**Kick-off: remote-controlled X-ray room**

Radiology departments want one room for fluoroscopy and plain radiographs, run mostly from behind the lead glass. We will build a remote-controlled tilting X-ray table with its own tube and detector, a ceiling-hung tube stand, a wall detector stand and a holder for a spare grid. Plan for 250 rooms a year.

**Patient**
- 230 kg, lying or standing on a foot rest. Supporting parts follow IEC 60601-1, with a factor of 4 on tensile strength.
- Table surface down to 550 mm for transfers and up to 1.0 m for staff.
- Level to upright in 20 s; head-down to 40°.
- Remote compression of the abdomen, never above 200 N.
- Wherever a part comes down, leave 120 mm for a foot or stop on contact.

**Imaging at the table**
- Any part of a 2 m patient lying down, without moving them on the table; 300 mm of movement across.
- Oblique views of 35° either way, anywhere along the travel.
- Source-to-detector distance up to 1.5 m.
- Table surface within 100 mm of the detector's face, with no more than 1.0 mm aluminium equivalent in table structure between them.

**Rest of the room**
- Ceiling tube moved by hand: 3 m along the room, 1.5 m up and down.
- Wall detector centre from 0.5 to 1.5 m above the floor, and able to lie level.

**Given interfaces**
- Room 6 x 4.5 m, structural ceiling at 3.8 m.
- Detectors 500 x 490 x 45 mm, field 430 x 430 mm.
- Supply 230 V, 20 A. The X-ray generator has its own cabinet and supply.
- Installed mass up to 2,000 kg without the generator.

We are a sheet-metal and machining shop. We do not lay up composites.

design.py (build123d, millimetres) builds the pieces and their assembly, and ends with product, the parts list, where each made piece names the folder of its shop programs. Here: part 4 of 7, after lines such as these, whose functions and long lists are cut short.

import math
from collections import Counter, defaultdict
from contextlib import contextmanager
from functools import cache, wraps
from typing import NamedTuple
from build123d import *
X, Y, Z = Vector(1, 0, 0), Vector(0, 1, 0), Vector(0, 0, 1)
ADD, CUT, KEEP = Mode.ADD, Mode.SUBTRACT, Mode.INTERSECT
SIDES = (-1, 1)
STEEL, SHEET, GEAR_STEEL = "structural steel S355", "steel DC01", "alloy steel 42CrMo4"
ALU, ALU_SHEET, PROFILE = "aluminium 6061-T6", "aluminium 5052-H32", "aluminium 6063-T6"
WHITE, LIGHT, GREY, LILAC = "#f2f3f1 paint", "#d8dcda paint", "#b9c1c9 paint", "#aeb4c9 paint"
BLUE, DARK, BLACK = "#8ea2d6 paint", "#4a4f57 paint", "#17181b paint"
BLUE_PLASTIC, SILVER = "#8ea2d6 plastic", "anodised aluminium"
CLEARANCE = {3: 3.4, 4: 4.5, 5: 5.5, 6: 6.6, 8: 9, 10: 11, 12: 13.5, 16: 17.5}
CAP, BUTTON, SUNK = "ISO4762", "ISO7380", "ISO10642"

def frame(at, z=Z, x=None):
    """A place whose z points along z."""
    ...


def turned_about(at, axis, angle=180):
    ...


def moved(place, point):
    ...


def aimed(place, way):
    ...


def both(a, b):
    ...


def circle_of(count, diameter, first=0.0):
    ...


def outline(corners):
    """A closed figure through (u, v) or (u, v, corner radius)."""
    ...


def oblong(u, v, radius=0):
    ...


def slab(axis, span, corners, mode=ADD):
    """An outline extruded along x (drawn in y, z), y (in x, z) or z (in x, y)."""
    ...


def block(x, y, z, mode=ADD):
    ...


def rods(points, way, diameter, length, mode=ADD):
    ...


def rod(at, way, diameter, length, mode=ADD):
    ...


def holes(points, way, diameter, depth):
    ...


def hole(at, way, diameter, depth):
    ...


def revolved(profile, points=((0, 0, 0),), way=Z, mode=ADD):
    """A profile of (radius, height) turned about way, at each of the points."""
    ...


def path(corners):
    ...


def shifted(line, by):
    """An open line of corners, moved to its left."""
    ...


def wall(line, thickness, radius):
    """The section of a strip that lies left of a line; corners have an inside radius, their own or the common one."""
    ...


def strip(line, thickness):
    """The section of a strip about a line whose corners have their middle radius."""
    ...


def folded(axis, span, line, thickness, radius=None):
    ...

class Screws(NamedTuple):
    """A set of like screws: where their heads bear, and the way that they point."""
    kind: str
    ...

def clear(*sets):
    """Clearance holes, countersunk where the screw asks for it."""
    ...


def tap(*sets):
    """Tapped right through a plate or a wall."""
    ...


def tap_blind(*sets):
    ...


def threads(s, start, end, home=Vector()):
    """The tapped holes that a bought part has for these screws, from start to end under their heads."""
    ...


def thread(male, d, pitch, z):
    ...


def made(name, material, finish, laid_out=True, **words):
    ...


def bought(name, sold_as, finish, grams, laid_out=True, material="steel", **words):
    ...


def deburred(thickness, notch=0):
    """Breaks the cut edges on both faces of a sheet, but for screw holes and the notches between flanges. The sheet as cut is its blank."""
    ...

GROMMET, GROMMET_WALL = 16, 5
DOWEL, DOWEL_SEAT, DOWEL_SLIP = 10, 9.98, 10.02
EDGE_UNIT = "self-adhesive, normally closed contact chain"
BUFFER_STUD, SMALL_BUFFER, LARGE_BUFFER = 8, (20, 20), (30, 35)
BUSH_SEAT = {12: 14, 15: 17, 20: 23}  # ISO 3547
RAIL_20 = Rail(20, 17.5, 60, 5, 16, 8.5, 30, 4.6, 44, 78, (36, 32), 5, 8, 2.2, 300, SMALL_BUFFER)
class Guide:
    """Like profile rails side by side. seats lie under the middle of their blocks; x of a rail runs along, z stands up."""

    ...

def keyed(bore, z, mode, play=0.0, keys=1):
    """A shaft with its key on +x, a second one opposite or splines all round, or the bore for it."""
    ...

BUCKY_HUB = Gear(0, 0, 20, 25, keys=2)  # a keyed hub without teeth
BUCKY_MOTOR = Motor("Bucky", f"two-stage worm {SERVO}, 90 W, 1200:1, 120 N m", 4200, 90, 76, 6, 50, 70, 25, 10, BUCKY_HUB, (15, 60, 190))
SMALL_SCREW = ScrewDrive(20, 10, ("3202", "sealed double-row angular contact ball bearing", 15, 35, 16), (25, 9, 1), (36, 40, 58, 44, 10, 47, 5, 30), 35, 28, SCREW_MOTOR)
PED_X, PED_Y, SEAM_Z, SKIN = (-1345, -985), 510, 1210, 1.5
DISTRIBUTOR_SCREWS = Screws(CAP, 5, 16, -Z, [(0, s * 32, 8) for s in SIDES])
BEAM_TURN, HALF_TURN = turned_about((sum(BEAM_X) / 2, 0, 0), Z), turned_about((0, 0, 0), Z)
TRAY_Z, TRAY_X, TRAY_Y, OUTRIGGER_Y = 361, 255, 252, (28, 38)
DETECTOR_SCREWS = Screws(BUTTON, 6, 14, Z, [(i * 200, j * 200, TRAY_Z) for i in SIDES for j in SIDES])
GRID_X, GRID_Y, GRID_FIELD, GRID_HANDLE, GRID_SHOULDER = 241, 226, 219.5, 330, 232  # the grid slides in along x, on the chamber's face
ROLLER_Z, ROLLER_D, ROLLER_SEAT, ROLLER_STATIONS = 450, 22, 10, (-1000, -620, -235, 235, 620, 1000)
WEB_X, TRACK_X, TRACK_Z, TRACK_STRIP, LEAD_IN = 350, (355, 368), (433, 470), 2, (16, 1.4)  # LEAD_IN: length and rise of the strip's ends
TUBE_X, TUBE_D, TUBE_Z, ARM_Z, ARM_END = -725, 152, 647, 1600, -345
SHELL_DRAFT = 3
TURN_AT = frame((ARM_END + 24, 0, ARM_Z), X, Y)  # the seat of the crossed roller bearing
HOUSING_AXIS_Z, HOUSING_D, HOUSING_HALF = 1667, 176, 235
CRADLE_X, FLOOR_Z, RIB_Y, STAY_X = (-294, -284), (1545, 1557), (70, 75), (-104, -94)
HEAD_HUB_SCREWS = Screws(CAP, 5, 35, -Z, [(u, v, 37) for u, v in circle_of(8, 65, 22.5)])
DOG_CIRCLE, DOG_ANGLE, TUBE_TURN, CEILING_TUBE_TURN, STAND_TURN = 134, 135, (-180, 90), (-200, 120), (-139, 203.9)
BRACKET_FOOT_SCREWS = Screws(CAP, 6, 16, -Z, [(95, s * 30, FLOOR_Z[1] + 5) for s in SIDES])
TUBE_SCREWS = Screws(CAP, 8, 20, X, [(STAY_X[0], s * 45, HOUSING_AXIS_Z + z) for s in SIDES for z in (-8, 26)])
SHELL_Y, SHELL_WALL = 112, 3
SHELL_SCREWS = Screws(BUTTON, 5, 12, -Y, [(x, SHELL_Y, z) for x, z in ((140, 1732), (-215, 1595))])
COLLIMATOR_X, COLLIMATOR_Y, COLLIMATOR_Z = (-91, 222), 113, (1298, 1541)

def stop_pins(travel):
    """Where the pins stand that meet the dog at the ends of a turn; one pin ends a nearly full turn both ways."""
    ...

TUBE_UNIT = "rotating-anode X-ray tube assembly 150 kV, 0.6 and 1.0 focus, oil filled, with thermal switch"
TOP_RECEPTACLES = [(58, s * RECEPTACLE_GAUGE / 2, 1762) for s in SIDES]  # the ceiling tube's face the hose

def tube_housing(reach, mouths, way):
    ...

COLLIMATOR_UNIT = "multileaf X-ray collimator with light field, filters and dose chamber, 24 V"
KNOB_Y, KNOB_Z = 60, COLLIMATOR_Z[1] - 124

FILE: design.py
KNOBS = [frame((COLLIMATOR_X[1], s * KNOB_Y, KNOB_Z), X) for s in SIDES]


@bought("Collimator knob", COLLIMATOR_UNIT, "#4d566b plastic", 20, False, "ABS")
def make_collimator_knob():
    with BuildPart() as p:
        revolved([(0, 0), (19, 0), (19, 4), (16, 5), (15, 20, 3), (0, 20)])
    return p.part


SHELL_LOBES = [  # outline on the parting plane, half width, edge radius
    ([(-327, 1560, 22), (229, 1560, 22), (212, 1700, 160), (130, 1797, 130), (-327, 1797, 22)], SHELL_Y, 16),
    ([(-323, 1494, 50), (-96, 1494, 30), (-96, 1640, 30), (-323, 1640, 30)], 90, 24),
    ([(-325, 1676, 20), (-90, 1640, 20), (-90, 1795, 20), (-325, 1795, 20)], 140, 14)]


def shell_form(lobes, inset):
    """One half of a tube head's cover as a solid, inset from its outside; it runs past the parting."""
    with BuildPart() as shell:
        for corners, half, edge in lobes:
            line = shifted([corners[-1], *corners, corners[0]], inset)[1:-1]
            section = Plane.XZ.offset(12) * outline([(*p, c[2] - inset) for p, c in zip(line, corners)])
            lobe = extrude(section, half + 12 - inset, dir=Y, taper=SHELL_DRAFT, mode=Mode.PRIVATE)
            add(lobe.fillet(edge - inset, lobe.faces().sort_by(Axis.Y)[-1].edges()))
    return shell.part


GRILLE_Y, GRILLE_Z, GRILLE_GAP = 58, (1592, 1690), 0.2  # GRILLE_GAP: the bond line of acrylic adhesive all round
TUBE_OPENING = ("y", (150, 90), oblong((-92, 92), (HOUSING_AXIS_Z - 92, HOUSING_AXIS_Z + 92), 92))
ARM_OPENING = ("x", (-335, -300), oblong((-80, 80), (ARM_Z - 80, ARM_Z + 80), 80))
SHELL_OPENINGS = [TUBE_OPENING, ARM_OPENING,
                  ("x", (-335, -300), oblong((-42, 42), (1694, 1778), 42)),
                  ("x", (240, 195), oblong((-GRILLE_Y, GRILLE_Y), GRILLE_Z, 6)),
                  ("z", (1490, 1570), oblong((-122, 122), (-79, 79), 11))]


def shell_half(lobes, openings):
    add(shell_form(lobes, 0))
    add(shell_form(lobes, SHELL_WALL), mode=CUT)
    block((-400, 300), (0.5, 200), (1400, 2000), KEEP)
    for opening in openings:
        slab(*opening, CUT)
    clear(SHELL_SCREWS)


@made("Foot shell", "ABS", WHITE)
def make_foot_shell():
    with BuildPart() as p:
        shell_half(SHELL_LOBES, SHELL_OPENINGS)
    return p.part


@made("Head shell", "ABS", WHITE)
def make_head_shell():
    with BuildPart() as p:
        shell_half(SHELL_LOBES, SHELL_OPENINGS)
        mirror(about=Plane.XZ, mode=Mode.REPLACE)
    return p.part


@made("Head grille", "PA12", "#55596a paint")
def make_head_grille():
    low, high = GRILLE_Z
    with BuildPart() as p:
        slab("y", (-GRILLE_Y, GRILLE_Y), SHELL_LOBES[0][0])
        slab("y", (-GRILLE_Y, GRILLE_Y), [(x - 7, z, r) for x, z, r in SHELL_LOBES[0][0]], CUT)
        slab("x", (150, 240), oblong((GRILLE_GAP - GRILLE_Y, GRILLE_Y - GRILLE_GAP), (low + GRILLE_GAP, high - GRILLE_GAP), 6), KEEP)
        for k in range(13):
            block((150, 240), (6 - GRILLE_Y, GRILLE_Y - 6), (low + 5.5 + 7 * k, low + 8.5 + 7 * k), CUT)
    return p.part


# ---------------------------------------------------------------- ceiling stand: rails, bridge and carriage

CEILING = 3800
STAND_X, FOCUS_Y, KNEE = 412, 2100, 100
CEILING_HEAD = Pos(STAND_X, FOCUS_Y, 363) * Rot(0, 0, -90)  # the second tube head is laid out like the table's
KNEE_X = ARM_END - KNEE
STAND_Y = FOCUS_Y - KNEE_X
STAND_AT = Pos(STAND_X, STAND_Y, 0)
KNEE_FLIP = turned_about((KNEE_X, 0, ARM_Z), (1, 0, 1))
UPRIGHT_AT = CEILING_HEAD * KNEE_FLIP * TURN_AT
TRACK_W, TRACK_H, TRACK_ROLLER, TRACK_GAP, PLATE = 50, 80, 30, 2, 12
RAIL_Y, BRIDGE_X, BRIDGE_GAUGE, TRUCK, CARRIAGE = (-1000, 3400), (-1000, 2000), 600, 1000, 860
RAIL_H, RAIL_FLANGE, ANCHOR_GAUGE = 120, (110, 12), 82  # the bridge passes 48 under the ceiling and clear of the anchors' heads
RAIL_Z, BRIDGE_LOW = CEILING - RAIL_H, CEILING - RAIL_H - 8
BRIDGE_TRAVEL = tuple(end - s * (TRUCK // 2 + LARGE_BUFFER[1]) - STAND_Y for end, s in zip(RAIL_Y, SIDES))
CARRIAGE_TRAVEL = tuple(end - s * (CARRIAGE / 2 + SMALL_BUFFER[1]) - STAND_X for end, s in zip(BRIDGE_X, SIDES))
TRACK_FLOOR = TRACK_W / 2 - 15  # the rollers' ends float by 3: one rail and one beam guide, between side rollers
RAIL_X = BRIDGE_X[0] - PLATE - TRACK_GAP - TRACK_W / 2
BRIDGE_TURN = turned_about((sum(BRIDGE_X) / 2, STAND_Y, 0), Z)
END_STOP_SCREWS = Screws(CAP, 8, 35, Y, [(RAIL_X, RAIL_Y[0] - PLATE, RAIL_Z + z) for z in (10, 42)])
END_STOP_BUFFER = Vector(RAIL_X + (TRACK_W + LARGE_BUFFER[0]) / 2 + 1, RAIL_Y[0], RAIL_Z + 54)  # beside the rail, above the distance sensor's beam
TRUCK_SCREWS = Screws(SUNK, 8, 30, X, [(BRIDGE_X[0] - PLATE, STAND_Y + s * BRIDGE_GAUGE / 2, BRIDGE_LOW + z) for s in SIDES for z in (10, 42)])
TRUCK_ROLLERS = [(BRIDGE_X[0] - PLATE, STAND_Y + s * (TRUCK / 2 - end), RAIL_Z + TRACK_ROLLER) for s in SIDES for end in (60, 90)]
CARRIAGE_SIDE = BRIDGE_GAUGE / 2 - TRACK_W / 2 - TRACK_GAP
TRUCK_BUFFERS = Screws(CAP, 6, BUFFER_STUD, -X, [(BRIDGE_X[0], STAND_Y + s * (CARRIAGE_SIDE - PLATE), BRIDGE_LOW + TRACK_ROLLER) for s in SIDES])
CARRIAGE_ROLLERS = [(s * (CARRIAGE / 2 - 70), CARRIAGE_SIDE, BRIDGE_LOW + TRACK_ROLLER) for s in SIDES]
SECTION_AF, SECTION_L, SECTION_STEP, SECTION_WALL, COLLAR_H, GLIDE_H = (250, 205, 160, 115), (910, 1006, 1102, 1198), 188, 5, 14, 12
SHOE_H, SHOE_BODY, SLIDE_PLAY = 40, 15, 1  # the sections run on roller shoes and clear the collars and glides
SECTION_FOOT = [round(moved(UPRIGHT_AT, (0, 0, 37)).Z) + (3 - k) * SECTION_STEP for k in range(4)]
SECTION_TOP = [foot + length for foot, length in zip(SECTION_FOOT, SECTION_L)]
STAGE_TRAVEL = (GLIDE_H + SMALL_BUFFER[1] + SECTION_TOP[1] - SECTION_TOP[0], 508)  # downward, to the wall detector's lowest place
DECK_Z, TUB_Z, TUB_X, TUB_Y = (SECTION_TOP[0], SECTION_TOP[0] + 10), (3090, BRIDGE_LOW - 35), 400, CARRIAGE_SIDE + SKIN
DRUM_D, DRUM_Z = 100, DECK_Z[1] + 72
BALANCER_SCREWS = Screws(CAP, 8, 20, -Z, [(DRUM_D / 2 + i * 85, j * 60, DECK_Z[1] + 6) for i in SIDES for j in SIDES])
TUB_SCREWS = Screws(BUTTON, 5, 12, -Y, [(s * 300, TUB_Y, TUB_Z[1] - 20) for s in SIDES])
TRACK_BRAKES = {"bridge": frame((BRIDGE_X[0], STAND_Y, RAIL_Z + TRACK_ROLLER), -X, Y), "carriage": STAND_AT * frame((0, CARRIAGE_SIDE - PLATE, BRIDGE_LOW + TRACK_ROLLER), Y, X)}
BRAKE_NOSE, TRACK_BRAKE_SCREWS = 18, Screws(CAP, 6, 16, Z, [(s * 38, 0, -6) for s in SIDES])
CONNECTOR_X, CONNECTOR_SCREWS = (-290, -200), Screws(BUTTON, 6, 14, -Z, [(-245, s * 85, DECK_Z[1] + 5) for s in SIDES])
ROPES = [(0, s * 10) for s in SIDES]  # the working rope and the safety rope
# Side rollers grip the track that the brake presses on, so that its force stays within that track
GUIDE_REACH, GUIDE_MID, GUIDE_PLAY = 45, PLATE / 2 + TRACK_GAP + TRACK_W / 2, 0.2
GUIDE_ROLLERS = [(GUIDE_REACH, GUIDE_MID + s * ((TRACK_W + ROLLER_D) / 2 + GUIDE_PLAY), 0) for s in SIDES]
GUIDE_SCREWS = Screws(CAP, 6, 25, Z, [(u, 0, -PLATE) for u in (-25, 0)])
TRUCK_GUIDES = [frame((BRIDGE_X[0] - PLATE / 2, STAND_Y + s * (TRUCK / 2 - 20 - GUIDE_REACH), RAIL_Z - 1), Z, Y) * Rot(0, 90 - 90 * s, 0) * Pos(0, 0, PLATE * (s < 0)) for s in SIDES]
CARRIAGE_GUIDES = [frame((s * (CARRIAGE / 2 - 20 - GUIDE_REACH), CARRIAGE_SIDE - PLATE / 2, BRIDGE_LOW - 1), Z, X) * Rot(0, 90 - 90 * s, 0) * Pos(0, 0, PLATE * (s < 0)) for s in SIDES]
RANGER_SCREWS = Screws(CAP, 4, 40, -Z, [(0, s * 15, 32) for s in SIDES])
TRUCK_RANGER = frame((BRIDGE_X[0], STAND_Y + 365, RAIL_Z + 40), X, Y)
CARRIAGE_RANGER = frame((200, CARRIAGE_SIDE - PLATE, BRIDGE_LOW + TRACK_ROLLER), -Y, X)
# The tube's cables run in one hose, outside the telescope and behind it
FEED_D, FEED_WAY, FEED_DROP, REEL_X, REEL_D = 45, 70, (-160, 146), (-395, -135), 490
REEL_TAIL = (-300, REEL_D / 2, DECK_Z[0] - 55)  # the fixed end leaves the spiral on a tangent
REEL_SCREWS = Screws(CAP, 6, 20, -Z, [(x, s * 200, DECK_Z[1]) for x in (-280, -160) for s in SIDES])
DECK_WAY = (FEED_DROP[0], 110)  # for the junction box's cable
FEED_CLAMPS = [(x, STAND_Y + (BRIDGE_GAUGE + TRACK_W) / 2, BRIDGE_LOW + 60) for x in (400, -150, -700)]
OUTLET = (RAIL_X - 160, STAND_Y + 350 + sum(BRIDGE_TRAVEL) / 2, CEILING - 90)  # at the middle of the bridge's travel


def guide_screws(guides):
    """From below, whichever way up the plate lies."""
    return GUIDE_SCREWS._replace(heads=[min((moved(place, (u, v, z)) for z in (0, -PLATE)), key=lambda p: p.Z) for place in guides for u, v, _ in GUIDE_SCREWS.heads])


def guide_steps(reach, low):
    """The lower edge at the end of a truck or carriage side: a step for the guide plate and a notch for its inner roller."""
    return [(reach - 102, low - 1), (reach - 38, low - 1), (reach - 38, low + 16), (reach, low + 16, 4)]


def track(axis, span, middle, low, head, hollow_top):
    """A beam with a roller channel in each side. head: the corners of one side above the channel."""
    under, over, half = low + TRACK_ROLLER - ROLLER_D / 2 - TRACK_STRIP, low + TRACK_ROLLER + ROLLER_D / 2 + 0.6, TRACK_W / 2
    side = [(half, low, 3), (half, under), (TRACK_FLOOR, under), (TRACK_FLOOR, over), (half, over), *head]
    slab(axis, span, [(middle + c[0], *c[1:]) for c in side] + [(middle - c[0], *c[1:]) for c in side[::-1]])
    slab(axis, span, oblong((middle - half + 8, middle + half - 8), (low + 53, hollow_top), 3), CUT)


def running_strip(axis, span, middle, low, side):
    """Hard steel in the channel on one side of a beam; the plates at the beam's ends shut it in."""
    top = low + TRACK_ROLLER - ROLLER_D / 2
    slab(axis, span, oblong([middle + side * u for u in (TRACK_FLOOR, TRACK_W / 2)], (top - TRACK_STRIP, top)))


TRACK_BRAKE = "spring-applied plunger brake 600 N with self-adjusting pad, 24 V 20 W"


@bought("Track brake", TRACK_BRAKE, "blackened steel", 750, False)
def make_track_brake():
    with BuildPart() as p:
        rod((0, 0, 0), -Z, 56, 40)
        slab("z", (-6, 0), oblong((-47, 47), (-10, 10), 8))
        rod((0, 0, 0), Z, BRAKE_NOSE, 20)
        clear(TRACK_BRAKE_SCREWS)
    return p.part


@bought("Track brake pad", TRACK_BRAKE, "black rubber", 3, False, "rubber")
def make_track_brake_pad():
    with BuildPart() as p:
        rod((0, 0, 20), Z, BRAKE_NOSE, PLATE + TRACK_GAP + TRACK_W / 2 - TRACK_FLOOR - 19.2)  # squeezed 0.8 on the channel's floor
    return p.part


def track_brake_seat(place):
    hole(place.position, aimed(place, Z), BRAKE_NOSE + 0.5, PLATE)
    tap(TRACK_BRAKE_SCREWS.at(place))


@made("Ceiling rail", PROFILE, "aluminium")
def make_ceiling_rail():
    reach, under = RAIL_FLANGE[0] / 2, CEILING - RAIL_FLANGE[1]
    with BuildPart() as p:
        track("y", RAIL_Y, RAIL_X, RAIL_Z, [(TRACK_W / 2, under, 4), (reach, under, 3), (reach, CEILING, 1)], under)
        tap_blind(END_STOP_SCREWS, END_STOP_SCREWS.at(turned_about((RAIL_X, sum(RAIL_Y) / 2, 0), Z)))
        holes([(RAIL_X + s * ANCHOR_GAUGE / 2, RAIL_Y[0] + 200 + 800 * k, under) for k in range(6) for s in SIDES], Z, CLEARANCE[10], RAIL_FLANGE[1])  # for the ceiling's anchors
    return p.part


@made("Rail strip", "stainless spring steel 301", "stainless steel")
def make_rail_strip():
    with BuildPart() as p:
        running_strip("y", RAIL_Y, RAIL_X, RAIL_Z, 1)
    return p.part


@made("Beam strip", "stainless spring steel 301", "stainless steel")
def make_beam_strip():
    with BuildPart() as p:
        running_strip("x", BRIDGE_X, STAND_Y + BRIDGE_GAUGE / 2, BRIDGE_LOW, -1)
    return p.part


@made("End stop", STEEL, "zinc steel")
def make_end_stop():  # shuts the rail's end
    with BuildPart() as p:
        slab("y", (RAIL_Y[0] - PLATE, RAIL_Y[0]), oblong((RAIL_X - TRACK_W / 2, BRIDGE_X[0] + 40), (RAIL_Z - 4, CEILING - 2), 5))
        clear(END_STOP_SCREWS)
        hole(END_STOP_BUFFER, -Y, 6, PLATE)
    return p.part


@made("Guide plate", STEEL, "zinc steel", False)
def make_guide_plate():
    (u, near, _), (_, far, _) = GUIDE_ROLLERS
    with BuildPart() as p:
        slab("z", (-PLATE, 0), [(-35, -10, 5), (u - 20, -10, 10), (u - 10, near - 13, 8), (u + 14, near - 13, 8), (u + 14, far + 13, 8), (u - 16, far + 13, 8), (-35, 12, 5)])
        holes(GUIDE_ROLLERS, -Z, ROLLER_SEAT, PLATE)  # H7
        clear(GUIDE_SCREWS)
    return p.part


@bought("Distance sensor", "laser distance sensor, 5 m, 24 V, CAN", "#30343a plastic", 90, False, "PA6")
def make_distance_sensor():
    with BuildPart() as p:
        slab("z", (0, 32), oblong((-20, 20), (-22, 22), 4))
        clear(RANGER_SCREWS)
    return p.part


@bought("Hose clamp", f"split clamp for corrugated hose {FEED_D}, M6 stud", "#8d9096 plastic", 45, False, "PA6", threads=[thread(True, 6, 1, (0, -8))])
def make_hose_clamp():
    with BuildPart() as p:
        rod((0, 0, -8), Z, 6, 8)
        block((-10, 10), (-10, 10), (0, 8))
        rod((-10, 0, 6 + FEED_D / 2), X, FEED_D + 8, 20)
        hole((-10, 0, 6 + FEED_D / 2), X, FEED_D, 20)
    return p.part


@bought("Ceiling connector", f"split gland block for hose {FEED_D}, with strain relief and sockets for 24 V, earth, CAN and anode stator", "zinc steel", 1800, material="aluminium")
def make_ceiling_connector():  # the 75 kV cables pass through it unbroken
    x, y, z = OUTLET
    with BuildPart() as p:
        slab("z", (z, CEILING), oblong((x - 45, x + 45), (y - 92, y + 92), 6))
        slab("z", (CEILING - 5, CEILING), oblong((x - 15, x + 15), (y - 120, y + 120), 6))
        hole(OUTLET, Z, FEED_D - 5, CEILING - z)
        holes([(x, y + s * 60, CEILING) for s in SIDES], -Z, 20, 25)
        holes([(x, y + s * 106, CEILING) for s in SIDES], -Z, CLEARANCE[8], 5)  # for the ceiling's anchors
    return p.part


@bought("Hose reel", f"twist-free spring reel for high-voltage cables in hose {FEED_D}: drum 340 x 115 between flanges of 460, 1.9 m of draw; "
        "beside it the bare cables unwind in a spiral of five turns", "#4a4f57 plastic", 12000, material="aluminium", threads=lambda home: threads(REEL_SCREWS, 10, 24, home))
def make_hose_reel():
    half, top = REEL_D / 2, DECK_Z[0]
    with BuildPart() as p:
        slab("x", REEL_X, [(-half, top), (-half, top - REEL_D, half - 5), (half, top - REEL_D, 70), (half, top)])
        holes(REEL_SCREWS.heads, -Z, REEL_SCREWS.d, 24)
    return p.part


@made("Bridge beam", PROFILE, SILVER)
def make_bridge_beam():
    with BuildPart() as p:
        track("x", BRIDGE_X, STAND_Y + BRIDGE_GAUGE / 2, BRIDGE_LOW, [(TRACK_W / 2, BRIDGE_LOW + TRACK_H, 3)], BRIDGE_LOW + TRACK_H - 8)
        tap_blind(TRUCK_SCREWS, TRUCK_SCREWS.at(BRIDGE_TURN))
        holes(FEED_CLAMPS, -Y, 6, 8)
    return p.part


@made("Bridge truck", ALU, SILVER)
@deburred(PLATE)
def make_bridge_truck():
    with BuildPart() as p:
        half = [(TRUCK / 2 - 102, BRIDGE_LOW - 8, 4), *guide_steps(TRUCK / 2, RAIL_Z), (TRUCK / 2, BRIDGE_LOW + TRACK_H, 6)]
        slab("x", (BRIDGE_X[0] - PLATE, BRIDGE_X[0]), [(STAND_Y + c[0], *c[1:]) for c in half] + [(STAND_Y - c[0], *c[1:]) for c in half[::-1]])
        holes(TRUCK_ROLLERS, X, ROLLER_SEAT, PLATE)  # H7
        tap_blind(guide_screws(TRUCK_GUIDES))
        tap(RANGER_SCREWS.at(TRUCK_RANGER))
        clear(TRUCK_SCREWS)
        tap(TRUCK_BUFFERS)
        track_brake_seat(TRACK_BRAKES["bridge"])
    return p.part


@made("Carriage side", ALU, SILVER)
@deburred(PLATE)
def make_carriage_side():
    with BuildPart() as p:
        half = [(CARRIAGE / 2 - 102, DECK_Z[0] - 8, 4), *guide_steps(CARRIAGE / 2, BRIDGE_LOW), (CARRIAGE / 2, BRIDGE_LOW + 60, 6)]
        slab("y", (CARRIAGE_SIDE - PLATE, CARRIAGE_SIDE), half + [(-c[0], *c[1:]) for c in half[::-1]])
        holes(CARRIAGE_ROLLERS, -Y, ROLLER_SEAT, PLATE)  # H7
        tap_blind(guide_screws(CARRIAGE_GUIDES))
        tap(TUB_SCREWS, RANGER_SCREWS.at(CARRIAGE_RANGER))
        track_brake_seat(STAND_AT.inverse() * TRACK_BRAKES["carriage"])
    return p.part


def octagon(across, inset=0, corner_inset=None):
    """The outline of a telescope section, moved inward on its flats and on its corners."""
    flat, diagonal = across / 2 - inset, 0.78 * across - math.sqrt(2) * (inset if corner_inset is None else corner_inset)
    quarter = [Vector(flat, diagonal - flat), Vector(diagonal - flat, flat)]
    return [(q.X, q.Y, max(2, 5 - inset)) for k in range(4) for q in (p.rotate(Axis.Z, 90 * k) for p in quarter)]


def port_screws(k, kind, z, way):
    """Into the thick corners of a section."""
    return Screws(kind, 5, 25, way, [(x, y, z) for x, y in circle_of(4, math.sqrt(2) * 0.78 * SECTION_AF[k] - 11, 45)])


def collar_screws(k):
    return port_screws(k, SUNK, SECTION_FOOT[k] - COLLAR_H, Z)


def glide_screws(k):
    return port_screws(k, CAP, SECTION_TOP[k] + (GLIDE_H if k else DECK_Z[1] - DECK_Z[0]), -Z)


INNER_FOOT_SCREWS = port_screws(3, SUNK, SECTION_FOOT[3] - 10, Z)


STOP_BLOCK, STOP_PAD = (60, 15, 40), (50, 14, 30)  # width, thickness, height
STOP_SCREWS = Screws(SUNK, 5, 16, -Y, [(s * 22, SECTION_WALL, z) for s in SIDES for z in (-10, -30)])


def stage_stop(k):
    """The top of the block inside a section's back. The next one's roller shoe lands on its rubber pad."""
    return Pos(0, SECTION_AF[k] / 2 - SECTION_WALL, SECTION_TOP[k + 1] - SHOE_H - STAGE_TRAVEL[1] - STOP_PAD[2])


@made("Stop block", ALU, "aluminium", False)
def make_stop_block():
    width, thick, height = STOP_BLOCK
    with BuildPart() as p:
        block((-width / 2, width / 2), (-thick, 0), (-height, 0))
        tap(STOP_SCREWS)
    return p.part


@bought("Stop pad", "rubber buffer block 50 x 14 x 30, 70 Shore A", "black rubber", 26, False, "rubber")
def make_stop_pad():
    width, thick, height = STOP_PAD
    with BuildPart() as p:
        slab("y", (-1 - thick, -1), [(-width / 2, 0), (width / 2, 0), (width / 2, height, 4), (-width / 2, height, 4)])
    return p.part


def glide_buffers(k):
    """They meet the glide or the deck above when the telescope is up."""
    return [(s * (SECTION_AF[k] / 2 - 5.5), 0, SECTION_TOP[k] + GLIDE_H) for s in SIDES]


def shoe_seats(k, on_glide):
    """One on each flat: standing on the collar inside a section, or hanging from the glide outside it."""
    reach = SECTION_AF[k] / 2 + (SHOE_BODY / 2 if on_glide else -SECTION_WALL - SHOE_BODY / 2)
    z, sense = (SECTION_TOP[k], -1) if on_glide else (SECTION_FOOT[k], 1)
    return [frame(flat * reach + Z * z, Z * sense, -flat * sense) for flat in (X, -X, -Y, Y)]


@bought("Roller shoe", "roller shoe with two sealed, polyamide-tyred rollers 16 x 30 on eccentric axles, 2 kN, M5 stud", "grey steel", 110, False, threads=[thread(True, 5, 0.8, (0, -12))])
def make_roller_shoe():
    gap = (SECTION_AF[0] - SECTION_AF[1]) / 2 - SECTION_WALL
    with BuildPart() as p:
        block((-SHOE_BODY / 2, SHOE_BODY / 2), (-18, 18), (0, SHOE_H))
        rods([(gap - SHOE_BODY / 2 - 8.05, -15, z) for z in (11, SHOE_H - 11)], Y, 16, 30)
        rod((0, 0, 0), -Z, 5, 12)
    return p.part


PULLEY_D, ROPE_D = 40, 2.5


def pulley_seat(k):
    return Vector(0, SECTION_WALL - SECTION_AF[k] / 2, SECTION_FOOT[k] + SHOE_H + 26)


def rope_lines(k):
    """Where the two falls of a section's rope hang."""
    return [(s * (PULLEY_D + ROPE_D) / 2, pulley_seat(k).Y + 6.5) for s in SIDES]


def rope_anchor(k):
    """Under the deck and the second glide a rope's fixed fall starts; the free falls end under the other two glides."""
    return Vector(*(rope_lines(k + 1)[0] if k < 2 else rope_lines(k - 1)[1]), SECTION_TOP[k])


@made("Carriage deck", ALU, SILVER)
def make_carriage_deck():
    reach = CARRIAGE_SIDE - PLATE
    with BuildPart() as p:
        block((-300, 300), (-reach, reach), DECK_Z)
        hole((0, 0, DECK_Z[0]), Z, 90, 10)
        clear(glide_screws(0), REEL_SCREWS)
        hole((*DECK_WAY, DECK_Z[0]), Z, 30, 10)
        tap(BALANCER_SCREWS, CONNECTOR_SCREWS)
        hole(rope_anchor(0), Z, 5, 10)
    return p.part


TUB_LINE = [(-TUB_Y, TUB_Z[1]), (-TUB_Y, TUB_Z[0], 90), (TUB_Y, TUB_Z[0], 90), (TUB_Y, TUB_Z[1])]


@made("Carriage tub", ALU_SHEET, WHITE)
@deburred(SKIN)
def make_carriage_tub():
    with BuildPart() as p:
        folded("x", (-TUB_X, TUB_X), TUB_LINE, SKIN)
        slab("z", (TUB_Z[0], TUB_Z[0] + SKIN), octagon(SECTION_AF[0], -9), CUT)
        hole((*FEED_DROP, TUB_Z[0]), Z, FEED_WAY, SKIN)
        hole((REEL_TAIL[0], TUB_Y, REEL_TAIL[2]), -Y, FEED_WAY, SKIN)
        clear(TUB_SCREWS, TUB_SCREWS.at(HALF_TURN))
    return p.part


@made("Tub end", ALU_SHEET, WHITE)
@deburred(SKIN)
def make_tub_end():
    with BuildPart() as p:
        slab("x", (TUB_X - SKIN, TUB_X), wall(TUB_LINE, SKIN, SKIN)[len(TUB_LINE):])
    return p.part


@bought("Carriage connector", "junction box: 24 V, earth, CAN, brake outputs and sensor inputs", "zinc steel", 700, material="aluminium")
def make_carriage_connector():
    with BuildPart() as p:
        slab("z", (DECK_Z[1], DECK_Z[1] + 80), oblong(CONNECTOR_X, (-72, 72), 6))
        slab("z", (DECK_Z[1], DECK_Z[1] + 5), oblong((CONNECTOR_X[0] + 30, CONNECTOR_X[1] - 30), (-95, 95), 6))
        clear(CONNECTOR_SCREWS)
    return p.part


BALANCER = "spring balancer, settable from 80 to 120 kg, with drum for working and safety rope, catch, absolute encoder and permanent-magnet brake 24 V"

@bought("Balancer", BALANCER, DARK, 14000)
def make_balancer():
    with BuildPart() as p:
        block((DRUM_D / 2 - 100, DRUM_D / 2 + 100), (-85, 85), (DECK_Z[1], DECK_Z[1] + 6))
        for y in both(20.1, 85):
            slab("y", y, oblong((DRUM_D / 2 - 68, DRUM_D / 2 + 68), (DECK_Z[1], DRUM_Z + 68), 30))
        hole((DRUM_D / 2, -40, DRUM_Z), Y, 30.1, 80)
        block((-50, 15), (-20.1, 20.1), (DECK_Z[1], DECK_Z[1] + 6), CUT)
        clear(BALANCER_SCREWS)
    return p.part


@bought("Balancer drum", BALANCER, "bright steel", 2500)
def make_balancer_drum():
    half = [((DRUM_D - 4) / 2, 16), (60, 16), (60, 20), (15, 20), (15, 40), (0, 40)]
    with BuildPart() as p:
        revolved([(r, -h) for r, h in half[::-1]] + half, [(DRUM_D / 2, 0, DRUM_Z)], Y)
    return p.part


# ---------------------------------------------------------------- ceiling stand: telescope and tube head

def telescope_section(k):
    span = (SECTION_FOOT[k], SECTION_TOP[k])
    slab("z", span, octagon(SECTION_AF[k]))
    slab("z", span, octagon(SECTION_AF[k], SECTION_WALL, 11), CUT)
    tap_blind(glide_screws(k))
    tap_blind(collar_screws(k) if k < 3 else INNER_FOOT_SCREWS)
    if k < 3:
        clear(STOP_SCREWS.at(stage_stop(k)))
    if 0 < k < 3:
        hole(pulley_seat(k), -Y, 6, SECTION_WALL)


def telescope_collar(k):
    span = (SECTION_FOOT[k] - COLLAR_H, SECTION_FOOT[k])
    slab("z", span, octagon(SECTION_AF[k], -6))
    slab("z", span, octagon(SECTION_AF[k + 1], -SLIDE_PLAY), CUT)
    holes([seat.position for seat in shoe_seats(k, False)], -Z, 5, COLLAR_H)
    clear(collar_screws(k))


def telescope_glide(k):
    span = (SECTION_TOP[k], SECTION_TOP[k] + GLIDE_H)
    slab("z", span, octagon(SECTION_AF[k - 1], SECTION_WALL + SLIDE_PLAY, 11 + SLIDE_PLAY))
    holes([seat.position for seat in shoe_seats(k, True)], Z, 5, GLIDE_H)
    hole((0, 0, span[0]), Z, 80, GLIDE_H)
    holes(glide_buffers(k), -Z, 6, GLIDE_H)
    holes([(*rope_lines(j)[0], span[0]) for j in (1, 2) if j in (k - 1, k)], Z, 6.5, GLIDE_H)
    hole(rope_anchor(k), Z, 5, GLIDE_H)
    clear(glide_screws(k))


@made("Outer section", PROFILE, "#e4e5ec paint")
def make_outer_section():
    with BuildPart() as p:
        telescope_section(0)
    return p.part


@made("Second section", PROFILE, "#e4e5ec paint")
def make_second_section():
    with BuildPart() as p:
        telescope_section(1)
    return p.part


@made("Third section", PROFILE, "#e4e5ec paint")
def make_third_section():
    with BuildPart() as p:
        telescope_section(2)
    return p.part


@made("Inner section", PROFILE, "#e4e5ec paint")
def make_inner_section():
    with BuildPart() as p:
        telescope_section(3)
    return p.part


@made("Outer collar", "acetal (POM)", BLUE_PLASTIC)
def make_outer_collar():
    with BuildPart() as p:
        telescope_collar(0)
    return p.part


@made("Second collar", "acetal (POM)", BLUE_PLASTIC)
def make_second_collar():
    with BuildPart() as p:
        telescope_collar(1)
    return p.part


@made("Third collar", "acetal (POM)", BLUE_PLASTIC)
def make_third_collar():
    with BuildPart() as p:
        telescope_collar(2)
    return p.part


@made("Second glide", "acetal (POM)", "white plastic")
def make_second_glide():
    with BuildPart() as p:
        telescope_glide(1)
    return p.part


@made("Third glide", "acetal (POM)", "white plastic")
def make_third_glide():
    with BuildPart() as p:
        telescope_glide(2)
    return p.part


@made("Inner glide", "acetal (POM)", "white plastic")
def make_inner_glide():
    with BuildPart() as p:
        telescope_glide(3)
    return p.part


@bought("Rope pulley", "rope pulley 40 on a ball bearing, with M6 stud", "bright steel", 70, False, threads=[thread(True, 6, 1, (0, -SECTION_WALL))])
def make_rope_pulley():
    with BuildPart() as p:
        revolved([(0, -SECTION_WALL), (3, -SECTION_WALL), (3, 0), (8, 0), (8, 2), (23, 2), (23, 4), (PULLEY_D / 2, 5), (PULLEY_D / 2, 8), (23, 9), (23, 11), (0, 11)])
    return p.part


@bought("Rope terminal", "swage terminal for rope 4, M10 stud", "bright steel", 40, False, threads=[thread(True, 10, 1.5, (0, -10))])
def make_rope_terminal():
    with BuildPart() as p:
        revolved([(0, -10), (5, -10), (5, 0), (8.5, 0), (8.5, 6), (4.5, 8), (4.5, 50), (0, 50)])
    return p.part


@bought("Rope stud", "swage terminal for rope 2.5, M5 stud", "bright steel", 5, False, threads=[thread(True, 5, 0.8, (0, -10))])
def make_rope_stud():
    with BuildPart() as p:
        revolved([(0, -10), (2, -10), (2.5, -9.5), (2.5, 0), (2.75, 0), (2.75, 18), (0, 18)])
    return p.part


@made("Telescope foot", STEEL, "#e4e5ec paint", False)
def make_telescope_foot():
    from_stand = UPRIGHT_AT.inverse() * STAND_AT
    with BuildPart() as p:
        rod((0, 0, 27), Z, TUBE_D, 10)
        clear(HEAD_HUB_SCREWS, INNER_FOOT_SCREWS.at(from_stand))
        holes([moved(from_stand, (x, y, SECTION_FOOT[3])) for x, y in ROPES], -Z, 10, 10)
        holes(stop_pins(STAND_TURN), Z, DOWEL_SEAT, 24)
    return p.part


KNEE_WAY = (ARM_END - 45, TUBE_D / 2, ARM_Z)  # for the brakes' leads


def knee_leg():
    rod((ARM_END, 0, ARM_Z), -X, TUBE_D, KNEE + TUBE_D)
    hole((ARM_END, 0, ARM_Z), -X, TUBE_D - 10, KNEE + TUBE_D)
    split(bisect_by=Plane((KNEE_X, 0, ARM_Z), z_dir=(1, 0, -1)))


@made("Knee tube", STEEL, WHITE)
def make_knee_tube():
    with BuildPart() as p:
        knee_leg()
        hole(KNEE_WAY, -Y, GROMMET, 10)
    return p.part


@made("Knee upright", STEEL, WHITE)
def make_knee_upright():
    with BuildPart() as p:
        knee_leg()
    return p.part


HOSE_D, HOSE_FOOT, HOSE_HEAD = 70, (-460, 288, 1781), (70, 0, 1895)
HOSE_SCREWS = Screws(BUTTON, 5, 12, -Z, [(HOSE_FOOT[0], HOSE_FOOT[1] + s * 52, HOSE_FOOT[2] + 6) for s in SIDES])
# The hose slides through a ring and hangs in a bight, 300 of which the head draws out at the ends of its turn; it is clamped on a second arm behind the knee
SOCKET_AT, BIGHT_DEPTH, BIGHT_LEAN, HOSE_WAY = turned_about((KNEE_X, 0, 0), Z, 100), 325, 25, HOSE_D + 8


@made("Hose arm", "mild steel S235", WHITE)
@deburred(6)
def make_hose_arm():
    x, y, z = HOSE_FOOT
    with BuildPart() as p:
        folded("x", (x - 55, x + 55), [(y + 80, z), (196, z), (196, 1690), (TUBE_D / 2, 1690), (TUBE_D / 2, 1625)], 6, 8)
        hole(HOSE_FOOT, -Z, HOSE_WAY + 8, 6)
        tap(HOSE_SCREWS)
    return p.part


def hose_flange():
    x, y, z = HOSE_FOOT
    slab("z", (z, z + 6), oblong((x - 48, x + 48), (y - 62, y + 62), 20))
    revolved([(HOSE_WAY / 2, 0), (HOSE_WAY / 2 + 3.8, 0), (HOSE_WAY / 2 + 3.8, -9, 1), (HOSE_WAY / 2, -9, 2.5)], [HOSE_FOOT])  # lines the arm's hole
    clear(HOSE_SCREWS)


@bought("Hose socket", "split flanged gland for corrugated hoses 70 and 45, with cable clamp and terminals for the control leads", "#8d9096 plastic", 250, material="PA6")
def make_hose_socket():
    with BuildPart() as p:
        hose_flange()
        rod(HOSE_FOOT, Z, HOSE_D + 12, 30)
    return p.part


@bought("Hose ring", f"split flanged slide ring for corrugated hose {HOSE_D}, bore {HOSE_WAY}", "#8d9096 plastic", 90, material="PA6")
def make_hose_ring():
    bore = HOSE_WAY / 2
    with BuildPart() as p:
        hose_flange()
        hole(HOSE_FOOT, Z, HOSE_WAY, 6)
        revolved([(bore, 0), (bore + 7, 0), (bore + 7, 24, 3), (bore, 24, 3.5)], [HOSE_FOOT])
    return p.part


@bought("Ceiling tube", TUBE_UNIT + ", long housing", WHITE, 29000, material="aluminium", threads=lambda home: threads(TUBE_SCREWS, 10, 24, home))
def make_ceiling_tube():
    with BuildPart() as p:
        tube_housing(290, TOP_RECEPTACLES, -Z)
    return p.part


SCREEN_X, SCREEN_Y, SCREEN_Z, HANDLE_D = (200, 224), 96, (1574, 1806), 30
SCREEN_SCREWS = Screws(CAP, 4, 12, X, [(SCREEN_X[0] - 5, s * 37.5, z) for s in SIDES for z in (1690, 1765)])  # VESA 75
HANDLE_X, HANDLE_Z = SCREEN_X[0] - 5 - HANDLE_D / 2, FLOOR_Z[1] + 5 + HANDLE_D / 2
HANDLE_LINE = [(HANDLE_X, -260, 1300), (HANDLE_X, -288, HANDLE_Z, 60), (HANDLE_X, 288, HANDLE_Z, 60), (HANDLE_X, 260, 1300)]


@made("Screen bracket", "mild steel S235", BLUE)
def make_screen_bracket():
    with BuildPart() as p:
        folded("y", (-50, 50), [(82, FLOOR_Z[1]), (SCREEN_X[0], FLOOR_Z[1]), (SCREEN_X[0], 1780)], 5)
        clear(BRACKET_FOOT_SCREWS, SCREEN_SCREWS)
    return p.part


@made("Steering handle", "mild steel S235", BLUE)
def make_steering_handle():
    middle = path(HANDLE_LINE)
    with BuildPart() as p:
        with BuildSketch(Plane(middle @ 0, z_dir=middle % 0)):
            Circle(HANDLE_D / 2)
            Circle(HANDLE_D / 2 - 2.5, mode=CUT)
        sweep(path=middle)
    return p.part


HANDLE_SLOT = oblong((HANDLE_X - 17, HANDLE_X + 17), (1530, HANDLE_Z + 17), 17)


@made("Handle pad", "ABS", BLUE)
def make_handle_pad():
    with BuildPart() as p:
        slab("y", (SHELL_Y, SHELL_Y + 20), oblong((HANDLE_X - 30, HANDLE_X + 30), (HANDLE_Z - 10, HANDLE_Z + 93), 6))
        slab("y", (SHELL_Y, SHELL_Y + 20), HANDLE_SLOT, CUT)
    return p.part


TOUCH_PANEL = "touch panel 10 inch with brake keys, 24 V 12 W"


@bought("Touch panel", TOUCH_PANEL, "#14151c plastic", 1100, material="ABS", threads=lambda home: threads(SCREEN_SCREWS, 5, 14, home))
def make_touch_panel():
    with BuildPart() as p:
        slab("x", SCREEN_X, oblong((-SCREEN_Y, SCREEN_Y), SCREEN_Z, 6))
        rods([(SCREEN_X[1], s * 80, SCREEN_Z[0] + 22 + 32 * k) for s in SIDES for k in range(4)], X, 18, 2)
        holes(SCREEN_SCREWS.heads, X, 4, 14)
    return p.part


@bought("Touch screen", TOUCH_PANEL, "#9fb8ee plastic", 60, material="glass")
def make_touch_screen():
    with BuildPart() as p:
        slab("x", (SCREEN_X[1], SCREEN_X[1] + 1), oblong((-64, 64), (SCREEN_Z[0] + 8, SCREEN_Z[1] - 8), 2))
    return p.part


CEILING_LOBES = [([(-318, 1560, 22), (222, 1560, 22), (222, 1826, 22), (60, 1826, 80), (-318, 1745, 90)], SHELL_Y, 12),
                 ([(-60, 1760, 30), (185, 1760, 30), (125, HOSE_HEAD[2], 30), (15, HOSE_HEAD[2], 30)], 66, 20)]
CEILING_OPENINGS = [TUBE_OPENING, ARM_OPENING,
                    ("x", (235, 205), oblong((-SCREEN_Y - 1, SCREEN_Y + 1), (SCREEN_Z[0] - 1, SCREEN_Z[1] + 1), 6)),
                    ("z", (1550, 1572), oblong((-304, 202), (-79, 79), 6)),
                    ("y", (130, 60), HANDLE_SLOT),
                    ("z", (1905, 1880), oblong((HOSE_HEAD[0] - 36, HOSE_HEAD[0] + 36), (-36, 36), 36))]


@made("Right ceiling shell", "ABS", WHITE)
def make_right_ceiling_shell():
    with BuildPart() as p:
        shell_half(CEILING_LOBES, CEILING_OPENINGS)
    return p.part


@made("Left ceiling shell", "ABS", WHITE)
def make_left_ceiling_shell():
    with BuildPart() as p:
        shell_half(CEILING_LOBES, CEILING_OPENINGS)
        mirror(about=Plane.XZ, mode=Mode.REPLACE)
    return p.part


# ---------------------------------------------------------------- wall stand, about the middle of its column's front

WALL_STAND = Pos(955, 3190, 0)
MAST_X, MAST_Y, MAST_Z, MAST_GAP, MAST_TOP = 118, 200, (15, 1925), 88, 2055
BUCKY_X, BUCKY_Y, BUCKY_Z, BUCKY_HALF, BUCKY_TRAVEL = 312, (-310, -248), 1264, 280, (-825, 430)  # it stays a foot's 120 above the floor
BUCKY_BACK, STRUT_X, CHEEK_X, SPINDLE_Y, MAST_SHELF = BUCKY_Y[1] + 5, (78, 86), (282, 290), 105, (1835, 1847)
ANGLE, ANGLE_LENGTH, MAST_WALL = (120, 80, 12), 72, 10  # both shelves are cut from steel angle to EN 10056
BUCKY_FLIP = turned_about((0, 0, BUCKY_Z), Y)
BUCKY_PIVOT, BUCKY_TILT, LUG_X = Vector(0, -183, BUCKY_Z + 122), (-20, 90), -117
BUCKY_DRIVE = frame(BUCKY_PIVOT + X * STRUT_X[1], -X, Y - Z)
BUCKY_OUTPUT = frame(BUCKY_DRIVE.position, -X, Z)
BUCKY_MOTOR_SCREWS = BUCKY_MOTOR.screws(STRUT_X[1] - STRUT_X[0], 20, SUNK).at(BUCKY_DRIVE)
MAST_TAIL, EDGE_H = (235, 247), 12
MAST_STOP = frame((-MAST_X, 100, 1400), -X, Z)
MAST_STOP_SCREWS = Screws(CAP, 4, 12, -Z, [(s * 42, 0, 6) for s in SIDES])
MAST_GUIDE = Guide("Mast", RAIL_20, [(s * 55, MAST_Y - 10, BUCKY_Z) for s in SIDES], Z, -Y, (-65, 65), BUCKY_TRAVEL)
MAST_BLOCK_SCREWS = MAST_GUIDE.block_screws(10, 16)
MAST_STACK, MAST_NUT = frame((0, SPINDLE_Y, MAST_SHELF[1]), Z, X), frame((0, SPINDLE_Y, BUCKY_Z + 6), -Z, X)
MAST_SCREWS = Screws(SUNK, 8, 35, Z, [(s * 104, y, 0) for s in SIDES for y in (9, MAST_Y - 12)])
BLIND_SCREWS = Screws(SUNK, 4, 25, Z, [(s * 70, 4.5, 0) for s in SIDES])
SHELF_AT, TAIL_AT = Pos(0, MAST_Y - MAST_WALL, MAST_SHELF[0]) * Rot(0, 0, 180), Pos(0, MAST_Y - MAST_WALL, MAST_TAIL[1]) * Rot(180, 0, 0)  # their heels
ANGLE_SCREWS = Screws(CAP, 8, 20, Y, [(s * 22, -MAST_WALL, z) for s in SIDES for z in (28, 60)])
MAST_SCREW = SMALL_SCREW._replace(nut=(SMALL_SCREW.nut[0], 60, *SMALL_SCREW.nut[2:]), extra=", with safety nut")
MAST_CAP_SCREWS = [Screws(BUTTON, 4, 6, Y, [(s * 55, -SKIN, MAST_Z[1] - 10) for s in SIDES]), Screws(BUTTON, 4, 8, -Y, [(s * 80, MAST_Y + SKIN, MAST_Z[1] - 10) for s in SIDES])]
MAST_BOX = frame((0, SPINDLE_Y, MAST_Z[0]), Z, Y)
JACK_SCREWS = Screws(CAP, 12, 35, -Z, [(s * 175, y, 35) for s in SIDES for y in (0, 170)])
BUCKY_DETECTOR = frame((0, BUCKY_BACK + TRAY_Z, BUCKY_Z), -Y, X)  # the table's detector, stood on edge
BUCKY_SCREWS = Screws(BUTTON, 5, 16, -Y, [(BUCKY_X - 10, BUCKY_BACK, BUCKY_Z + z) for z in (-240, 0, 240)])
LEDGE_SCREWS = Screws(SUNK, 5, 16, -Z, [(s * (BUCKY_X - 10), sum(BUCKY_Y) / 2, BUCKY_Z + BUCKY_HALF + 6) for s in SIDES])
SHROUD_SCREWS = Screws(BUTTON, 4, 10, -Z, [(s * sum(CHEEK_X) / 2, y, BUCKY_Z + 275 + SKIN) for s in SIDES for y in (-225, -175)])
BOW_GAP = 27
BOW_SCREWS = Screws(BUTTON, 6, 45, -X, [(CHEEK_X[1] + BOW_GAP + 10, -125, BUCKY_Z + s * 215) for s in SIDES])
LOOP_Y, LOOP_Z = (-82, -10), (572, 950)  # the detector's flat cable hangs before the blind's channel
POST_WALL, GRID_SLOT, GRID_SLOT_HALF = 18, 8, GRID_SHOULDER + 6
GRID_SLOT_Y = BUCKY_Y[0] + 9 + GRID_SLOT / 2
CHAMBER_WAY = (-266, BUCKY_BACK, BUCKY_Z + 40)
# With the detector level, these and the cheeks' edges meet a seated patient's legs first
STRUT_SLOPE = (Vector(0, -215, BUCKY_Z + 100), Vector(0, -60, BUCKY_Z - 95))
BACK_BUMPER, STRUT_BUMPER = (360, 280, 15), (150, 8, EDGE_H)
BEHIND_PLATE = frame((0, BUCKY_BACK, BUCKY_Z - 125), Y, X)
UNDER_STRUT = {s: frame(X * s * sum(STRUT_X) / 2 + STRUT_SLOPE[0] * 0.4 + STRUT_SLOPE[1] * 0.6, (STRUT_SLOPE[1] - STRUT_SLOPE[0]).cross(X), (STRUT_SLOPE[1] - STRUT_SLOPE[0]).normalized()) for s in SIDES}


@made("Mast foot", STEEL, WHITE)
@deburred(MAST_Z[0])
def make_mast_foot():
    with BuildPart() as p:
        slab("z", (0, MAST_Z[0]), oblong((-205, 205), (-35, MAST_Y + 10), 30))
        hole((0, SPINDLE_Y, 0), Z, 40, MAST_Z[0])  # the room's cables enter here
        holes([(s * 160, 85, 0) for s in SIDES], Z, 18, MAST_Z[0])  # for M16 floor anchors
        clear(MAST_SCREWS, BLIND_SCREWS)
        tap(JACK_SCREWS, DISTRIBUTOR_SCREWS.at(MAST_BOX))
    return p.part


@made("Mast", PROFILE, "#e6e6ea paint")
def make_mast():
    half = [(MAST_X - 24, MAST_Y - 10, 2), (MAST_X - 24, MAST_Y - 22, 2), (MAST_X - 6, MAST_Y - 22, 2), (MAST_X - 6, 18, 2), (MAST_GAP, 18, 2), (MAST_GAP, 0, 2), (MAST_X, 0, 6), (MAST_X, MAST_Y, 6)]
    with BuildPart() as p:
        slab("z", MAST_Z, half + [(-x, y, r) for x, y, r in half[::-1]])
        tap(MAST_GUIDE.screws, MAST_GUIDE.buffers, MAST_CAP_SCREWS[1])
        tap_blind(MAST_SCREWS)
        clear(ANGLE_SCREWS.at(SHELF_AT), ANGLE_SCREWS.at(TAIL_AT))
        tap(MAST_STOP_SCREWS.at(MAST_STOP))
        hole(MAST_STOP.position, X, 11, 6)
    return p.part


@made("Mast blind", PROFILE, BLUE)
def make_mast_blind():
    half = [(31, 24, 1), (31, 0, 3), (76, 0, 2), (76, 9, 1), (64, 9, 1), (64, 4, 1), (35, 4, 1), (35, 28, 3)]
    with BuildPart() as p:
        slab("z", MAST_Z, half + [(-x, y, r) for x, y, r in half[::-1]])
        tap_blind(BLIND_SCREWS)
        tap(MAST_CAP_SCREWS[0])
        slab("y", (24, 28), oblong((-26, 26), (LOOP_Z[1] - 40, LOOP_Z[1] + 20), 6), CUT)
    return p.part


def mast_angle(bore):
    """An angle with its heel on the x axis: the short leg is screwed to the mast, the long one takes the ball screw."""
    long, short, thick = ANGLE
    slab("x", (-ANGLE_LENGTH / 2, ANGLE_LENGTH / 2), [(0, 0), (long, 0), (long, thick), (thick, thick), (thick, short), (0, short)])
    hole((0, MAST_Y - MAST_WALL - SPINDLE_Y, 0), Z, bore, thick)
    tap(ANGLE_SCREWS)


@made("Mast shelf", STEEL, "zinc steel", False)
def make_mast_shelf():
    with BuildPart() as p:
        mast_angle(SMALL_SCREW.port)
        tap(SMALL_SCREW.bolts.at(SHELF_AT.inverse() * MAST_STACK))
    return p.part


@made("Tail shelf", STEEL, "zinc steel", False)
def make_tail_shelf():  # its bush steadies the screw's lower end
    with BuildPart() as p:
        mast_angle(BUSH_SEAT[15])
    return p.part


@bought("Levelling screw", "levelling screw M12 x 35 with lock nut", "zinc steel", 62, False, threads=[thread(True, 12, 1.75, (0, -MAST_Z[0]))])
def make_levelling_screw():
    with BuildPart() as p:
        revolved([(0, -MAST_Z[0]), (6, -MAST_Z[0]), (6, 20), (9, 20), (9, 32, 1), (0, 32)])
        with BuildSketch():
            RegularPolygon(9, 6, major_radius=False)
        extrude(amount=10.8)
    return p.part


@bought("Stop box", "latching mushroom stop button in a surface box, 2 NC", "#a3202c plastic", 160, False, "PC")
def make_stop_box():
    with BuildPart() as p:
        slab("z", (0, 50), oblong((-34, 34), (-34, 34), 6))
        slab("z", (0, 6), oblong((-49, 49), (-8, 8), 4))
        revolved([(0, 50), (10, 50), (10, 62), (20, 62), (20, 74, 5), (0, 74)])
        clear(MAST_STOP_SCREWS)
    return p.part


MAST_CAP_X = MAST_X + SKIN + 0.3


@made("Mast cap", SHEET, "#eeecee paint")
@deburred(SKIN)
def make_mast_cap():
    with BuildPart() as p:
        folded("x", (-MAST_CAP_X, MAST_CAP_X), [(MAST_Y + SKIN, MAST_Z[1] - 20), (MAST_Y + SKIN, MAST_TOP), (-SKIN, MAST_TOP), (-SKIN, MAST_Z[1] - 20)], SKIN)
        clear(*MAST_CAP_SCREWS)
    return p.part


@made("Mast cap side", SHEET, "#eeecee paint")
def make_mast_cap_side():
    with BuildPart() as p:
        slab("x", (MAST_CAP_X - SKIN, MAST_CAP_X), [(MAST_Y, MAST_Z[1] - 20), (MAST_Y, MAST_TOP - SKIN, SKIN), (0, MAST_TOP - SKIN, SKIN), (0, MAST_Z[1] - 20)])
    return p.part


@made("Mast slide", ALU, BLACK)
def make_mast_slide():
    with BuildPart() as p:
        block((-STRUT_X[1], STRUT_X[1]), (MAST_Y - 50, MAST_Y - 40), (BUCKY_Z - 100, BUCKY_Z + 100))
        clear(MAST_BLOCK_SCREWS)
    return p.part


@made("Mast lug", ALU, BLACK)
def make_mast_lug():
    with BuildPart() as p:
        slab("z", (BUCKY_Z - 6, BUCKY_Z + 6), [(-STRUT_X[0], MAST_Y - 50), (-STRUT_X[0], 70), (STRUT_X[0], 70), (STRUT_X[0], MAST_Y - 50)])
        hole(MAST_NUT.position, -Z, SMALL_SCREW.nut[0] + 0.5, 12)
        tap(SMALL_SCREW.nut_screws.at(MAST_NUT))
    return p.part


def bucky_strut(x):
    _, y, z = BUCKY_PIVOT
    slab("x", x, [(u, BUCKY_Z + v, r) for u, v, r in ((MAST_Y - 50, -95, 0), (MAST_Y - 50, 95, 0), (40, 95, 20), (0, 55, 20), (-80, 55, 30), (-160, 150, 0))]
         + [(point.Y, point.Z, r) for point, r in zip(STRUT_SLOPE, (0, 40))])
    rod((x[0], y, z), X, 108, x[1] - x[0])


@made("Motor strut", ALU, BLACK)
def make_motor_strut():
    _, y, z = BUCKY_MOTOR.socket(BUCKY_DRIVE, -X)
    with BuildPart() as p:
        bucky_strut(STRUT_X)
        hole(BUCKY_DRIVE.position, -X, BUCKY_MOTOR.pilot, 8)
        hole((STRUT_X[0], round(y), round(z)), X, 40, 8)  # the gearmotor's cable
        clear(BUCKY_MOTOR_SCREWS)
    return p.part


@made("Pin strut", ALU, BLACK)
def make_pin_strut():
    with BuildPart() as p:
        bucky_strut((-STRUT_X[1], -STRUT_X[0]))
        hole(BUCKY_PIVOT - X * STRUT_X[1], X, 10, 8)
    return p.part


def bucky_lug():
    back = BUCKY_BACK - BUCKY_PIVOT.Y
    slab("z", (0, BUCKY_HUB.width), [(-45, back), (45, back), (24, 28, 26), (-24, 28, 26)])


@made("Keyed lug", ALU, "#dcdde3 paint", False)
def make_keyed_lug():
    with BuildPart() as p:
        bucky_lug()
        keyed(BUCKY_HUB.bore, (0, BUCKY_HUB.width), CUT, keys=BUCKY_HUB.keys)
    return p.part


@made("Bush lug", ALU, "#dcdde3 paint", False)
def make_bush_lug():
    with BuildPart() as p:
        bucky_lug()
        hole((0, 0, 0), Z, BUSH_SEAT[12], BUCKY_HUB.width)
    return p.part


@bought("Safety edge", f"pressure-sensitive safety edge 580 x 45 x 12, {EDGE_UNIT}", "#d8dcda rubber", 260, material="rubber")
def make_safety_edge():
    low = BUCKY_Z - BUCKY_HALF - 6
    with BuildPart() as p:
        slab("x", (-290, 290), [(BUCKY_Y[0] + 10, low), (BUCKY_Y[0] + 10, low - EDGE_H, 5), (BUCKY_Y[0] + 55, low - EDGE_H, 5), (BUCKY_Y[0] + 55, low)])
    return p.part


@made("Bucky plate", ALU, "#dcdde3 paint")
@deburred(BUCKY_BACK - BUCKY_Y[1])
def make_bucky_plate():
    with BuildPart() as p:
        block((-BUCKY_X, BUCKY_X), (BUCKY_Y[1], BUCKY_BACK), (BUCKY_Z - BUCKY_HALF, BUCKY_Z + BUCKY_HALF))
        hole((0, BUCKY_BACK, BUCKY_Z + 60), -Y, 60, 5)  # the detector's plug
        hole(CHAMBER_WAY, -Y, GROMMET, GROMMET_WALL)
        clear(DETECTOR_SCREWS.at(BUCKY_DETECTOR), BUCKY_SCREWS, BUCKY_SCREWS.at(BUCKY_FLIP))
    return p.part


CHEEK_LINE = [(BUCKY_BACK, BUCKY_Z - 275), (-150, BUCKY_Z - 275, 3), (180, BUCKY_Z, 260), (-150, BUCKY_Z + 275, 3), (BUCKY_BACK, BUCKY_Z + 275)]


@made("Bucky cheek", ALU, "#dcdde3 paint")
def make_bucky_cheek():
    with BuildPart() as p:
        slab("x", CHEEK_X, CHEEK_LINE)
        slab("x", CHEEK_X, oblong((-170, -110), (BUCKY_Z - 75, BUCKY_Z + 75), 20), CUT)  # hand hole
        hole(BUCKY_PIVOT + X * CHEEK_X[0], X, 18, 8)  # lets the driver reach the pivot
        tap_blind(SHROUD_SCREWS, SHROUD_SCREWS.at(BUCKY_FLIP))
        tap(BOW_SCREWS)
    return p.part


@bought("Cheek edge", f"pressure-sensitive safety edge 12 x 12, bendable, 700 long, {EDGE_UNIT}", "#8ea2d6 rubber", 70, material="rubber")
def make_cheek_edge():
    low, nose, high = CHEEK_LINE[1:4]
    with BuildPart() as p:
        slab("x", (CHEEK_X[0] - 2, CHEEK_X[1] + 2), wall([high[:2], nose, low[:2]], EDGE_H, 0))
    return p.part

@made("Bucky shroud", ALU_SHEET, "#dcdde3 paint")
def make_bucky_shroud():
    with BuildPart() as p:
        slab("z", (BUCKY_Z + 275, BUCKY_Z + 275 + SKIN), oblong((-CHEEK_X[1], CHEEK_X[1]), (BUCKY_BACK + 9, CHEEK_LINE[3][0] - 2), 3))
        clear(SHROUD_SCREWS)
    return p.part


@made("Bucky bow", ALU, "#7088d6 paint")
@deburred(10)
def make_bucky_bow():
    with BuildPart() as p:
        slab("x", (CHEEK_X[1] + BOW_GAP, CHEEK_X[1] + BOW_GAP + 10), strip([(-140, BUCKY_Z - 226), (170, BUCKY_Z, 235), (-140, BUCKY_Z + 226)], 34))
        clear(BOW_SCREWS)
    return p.part
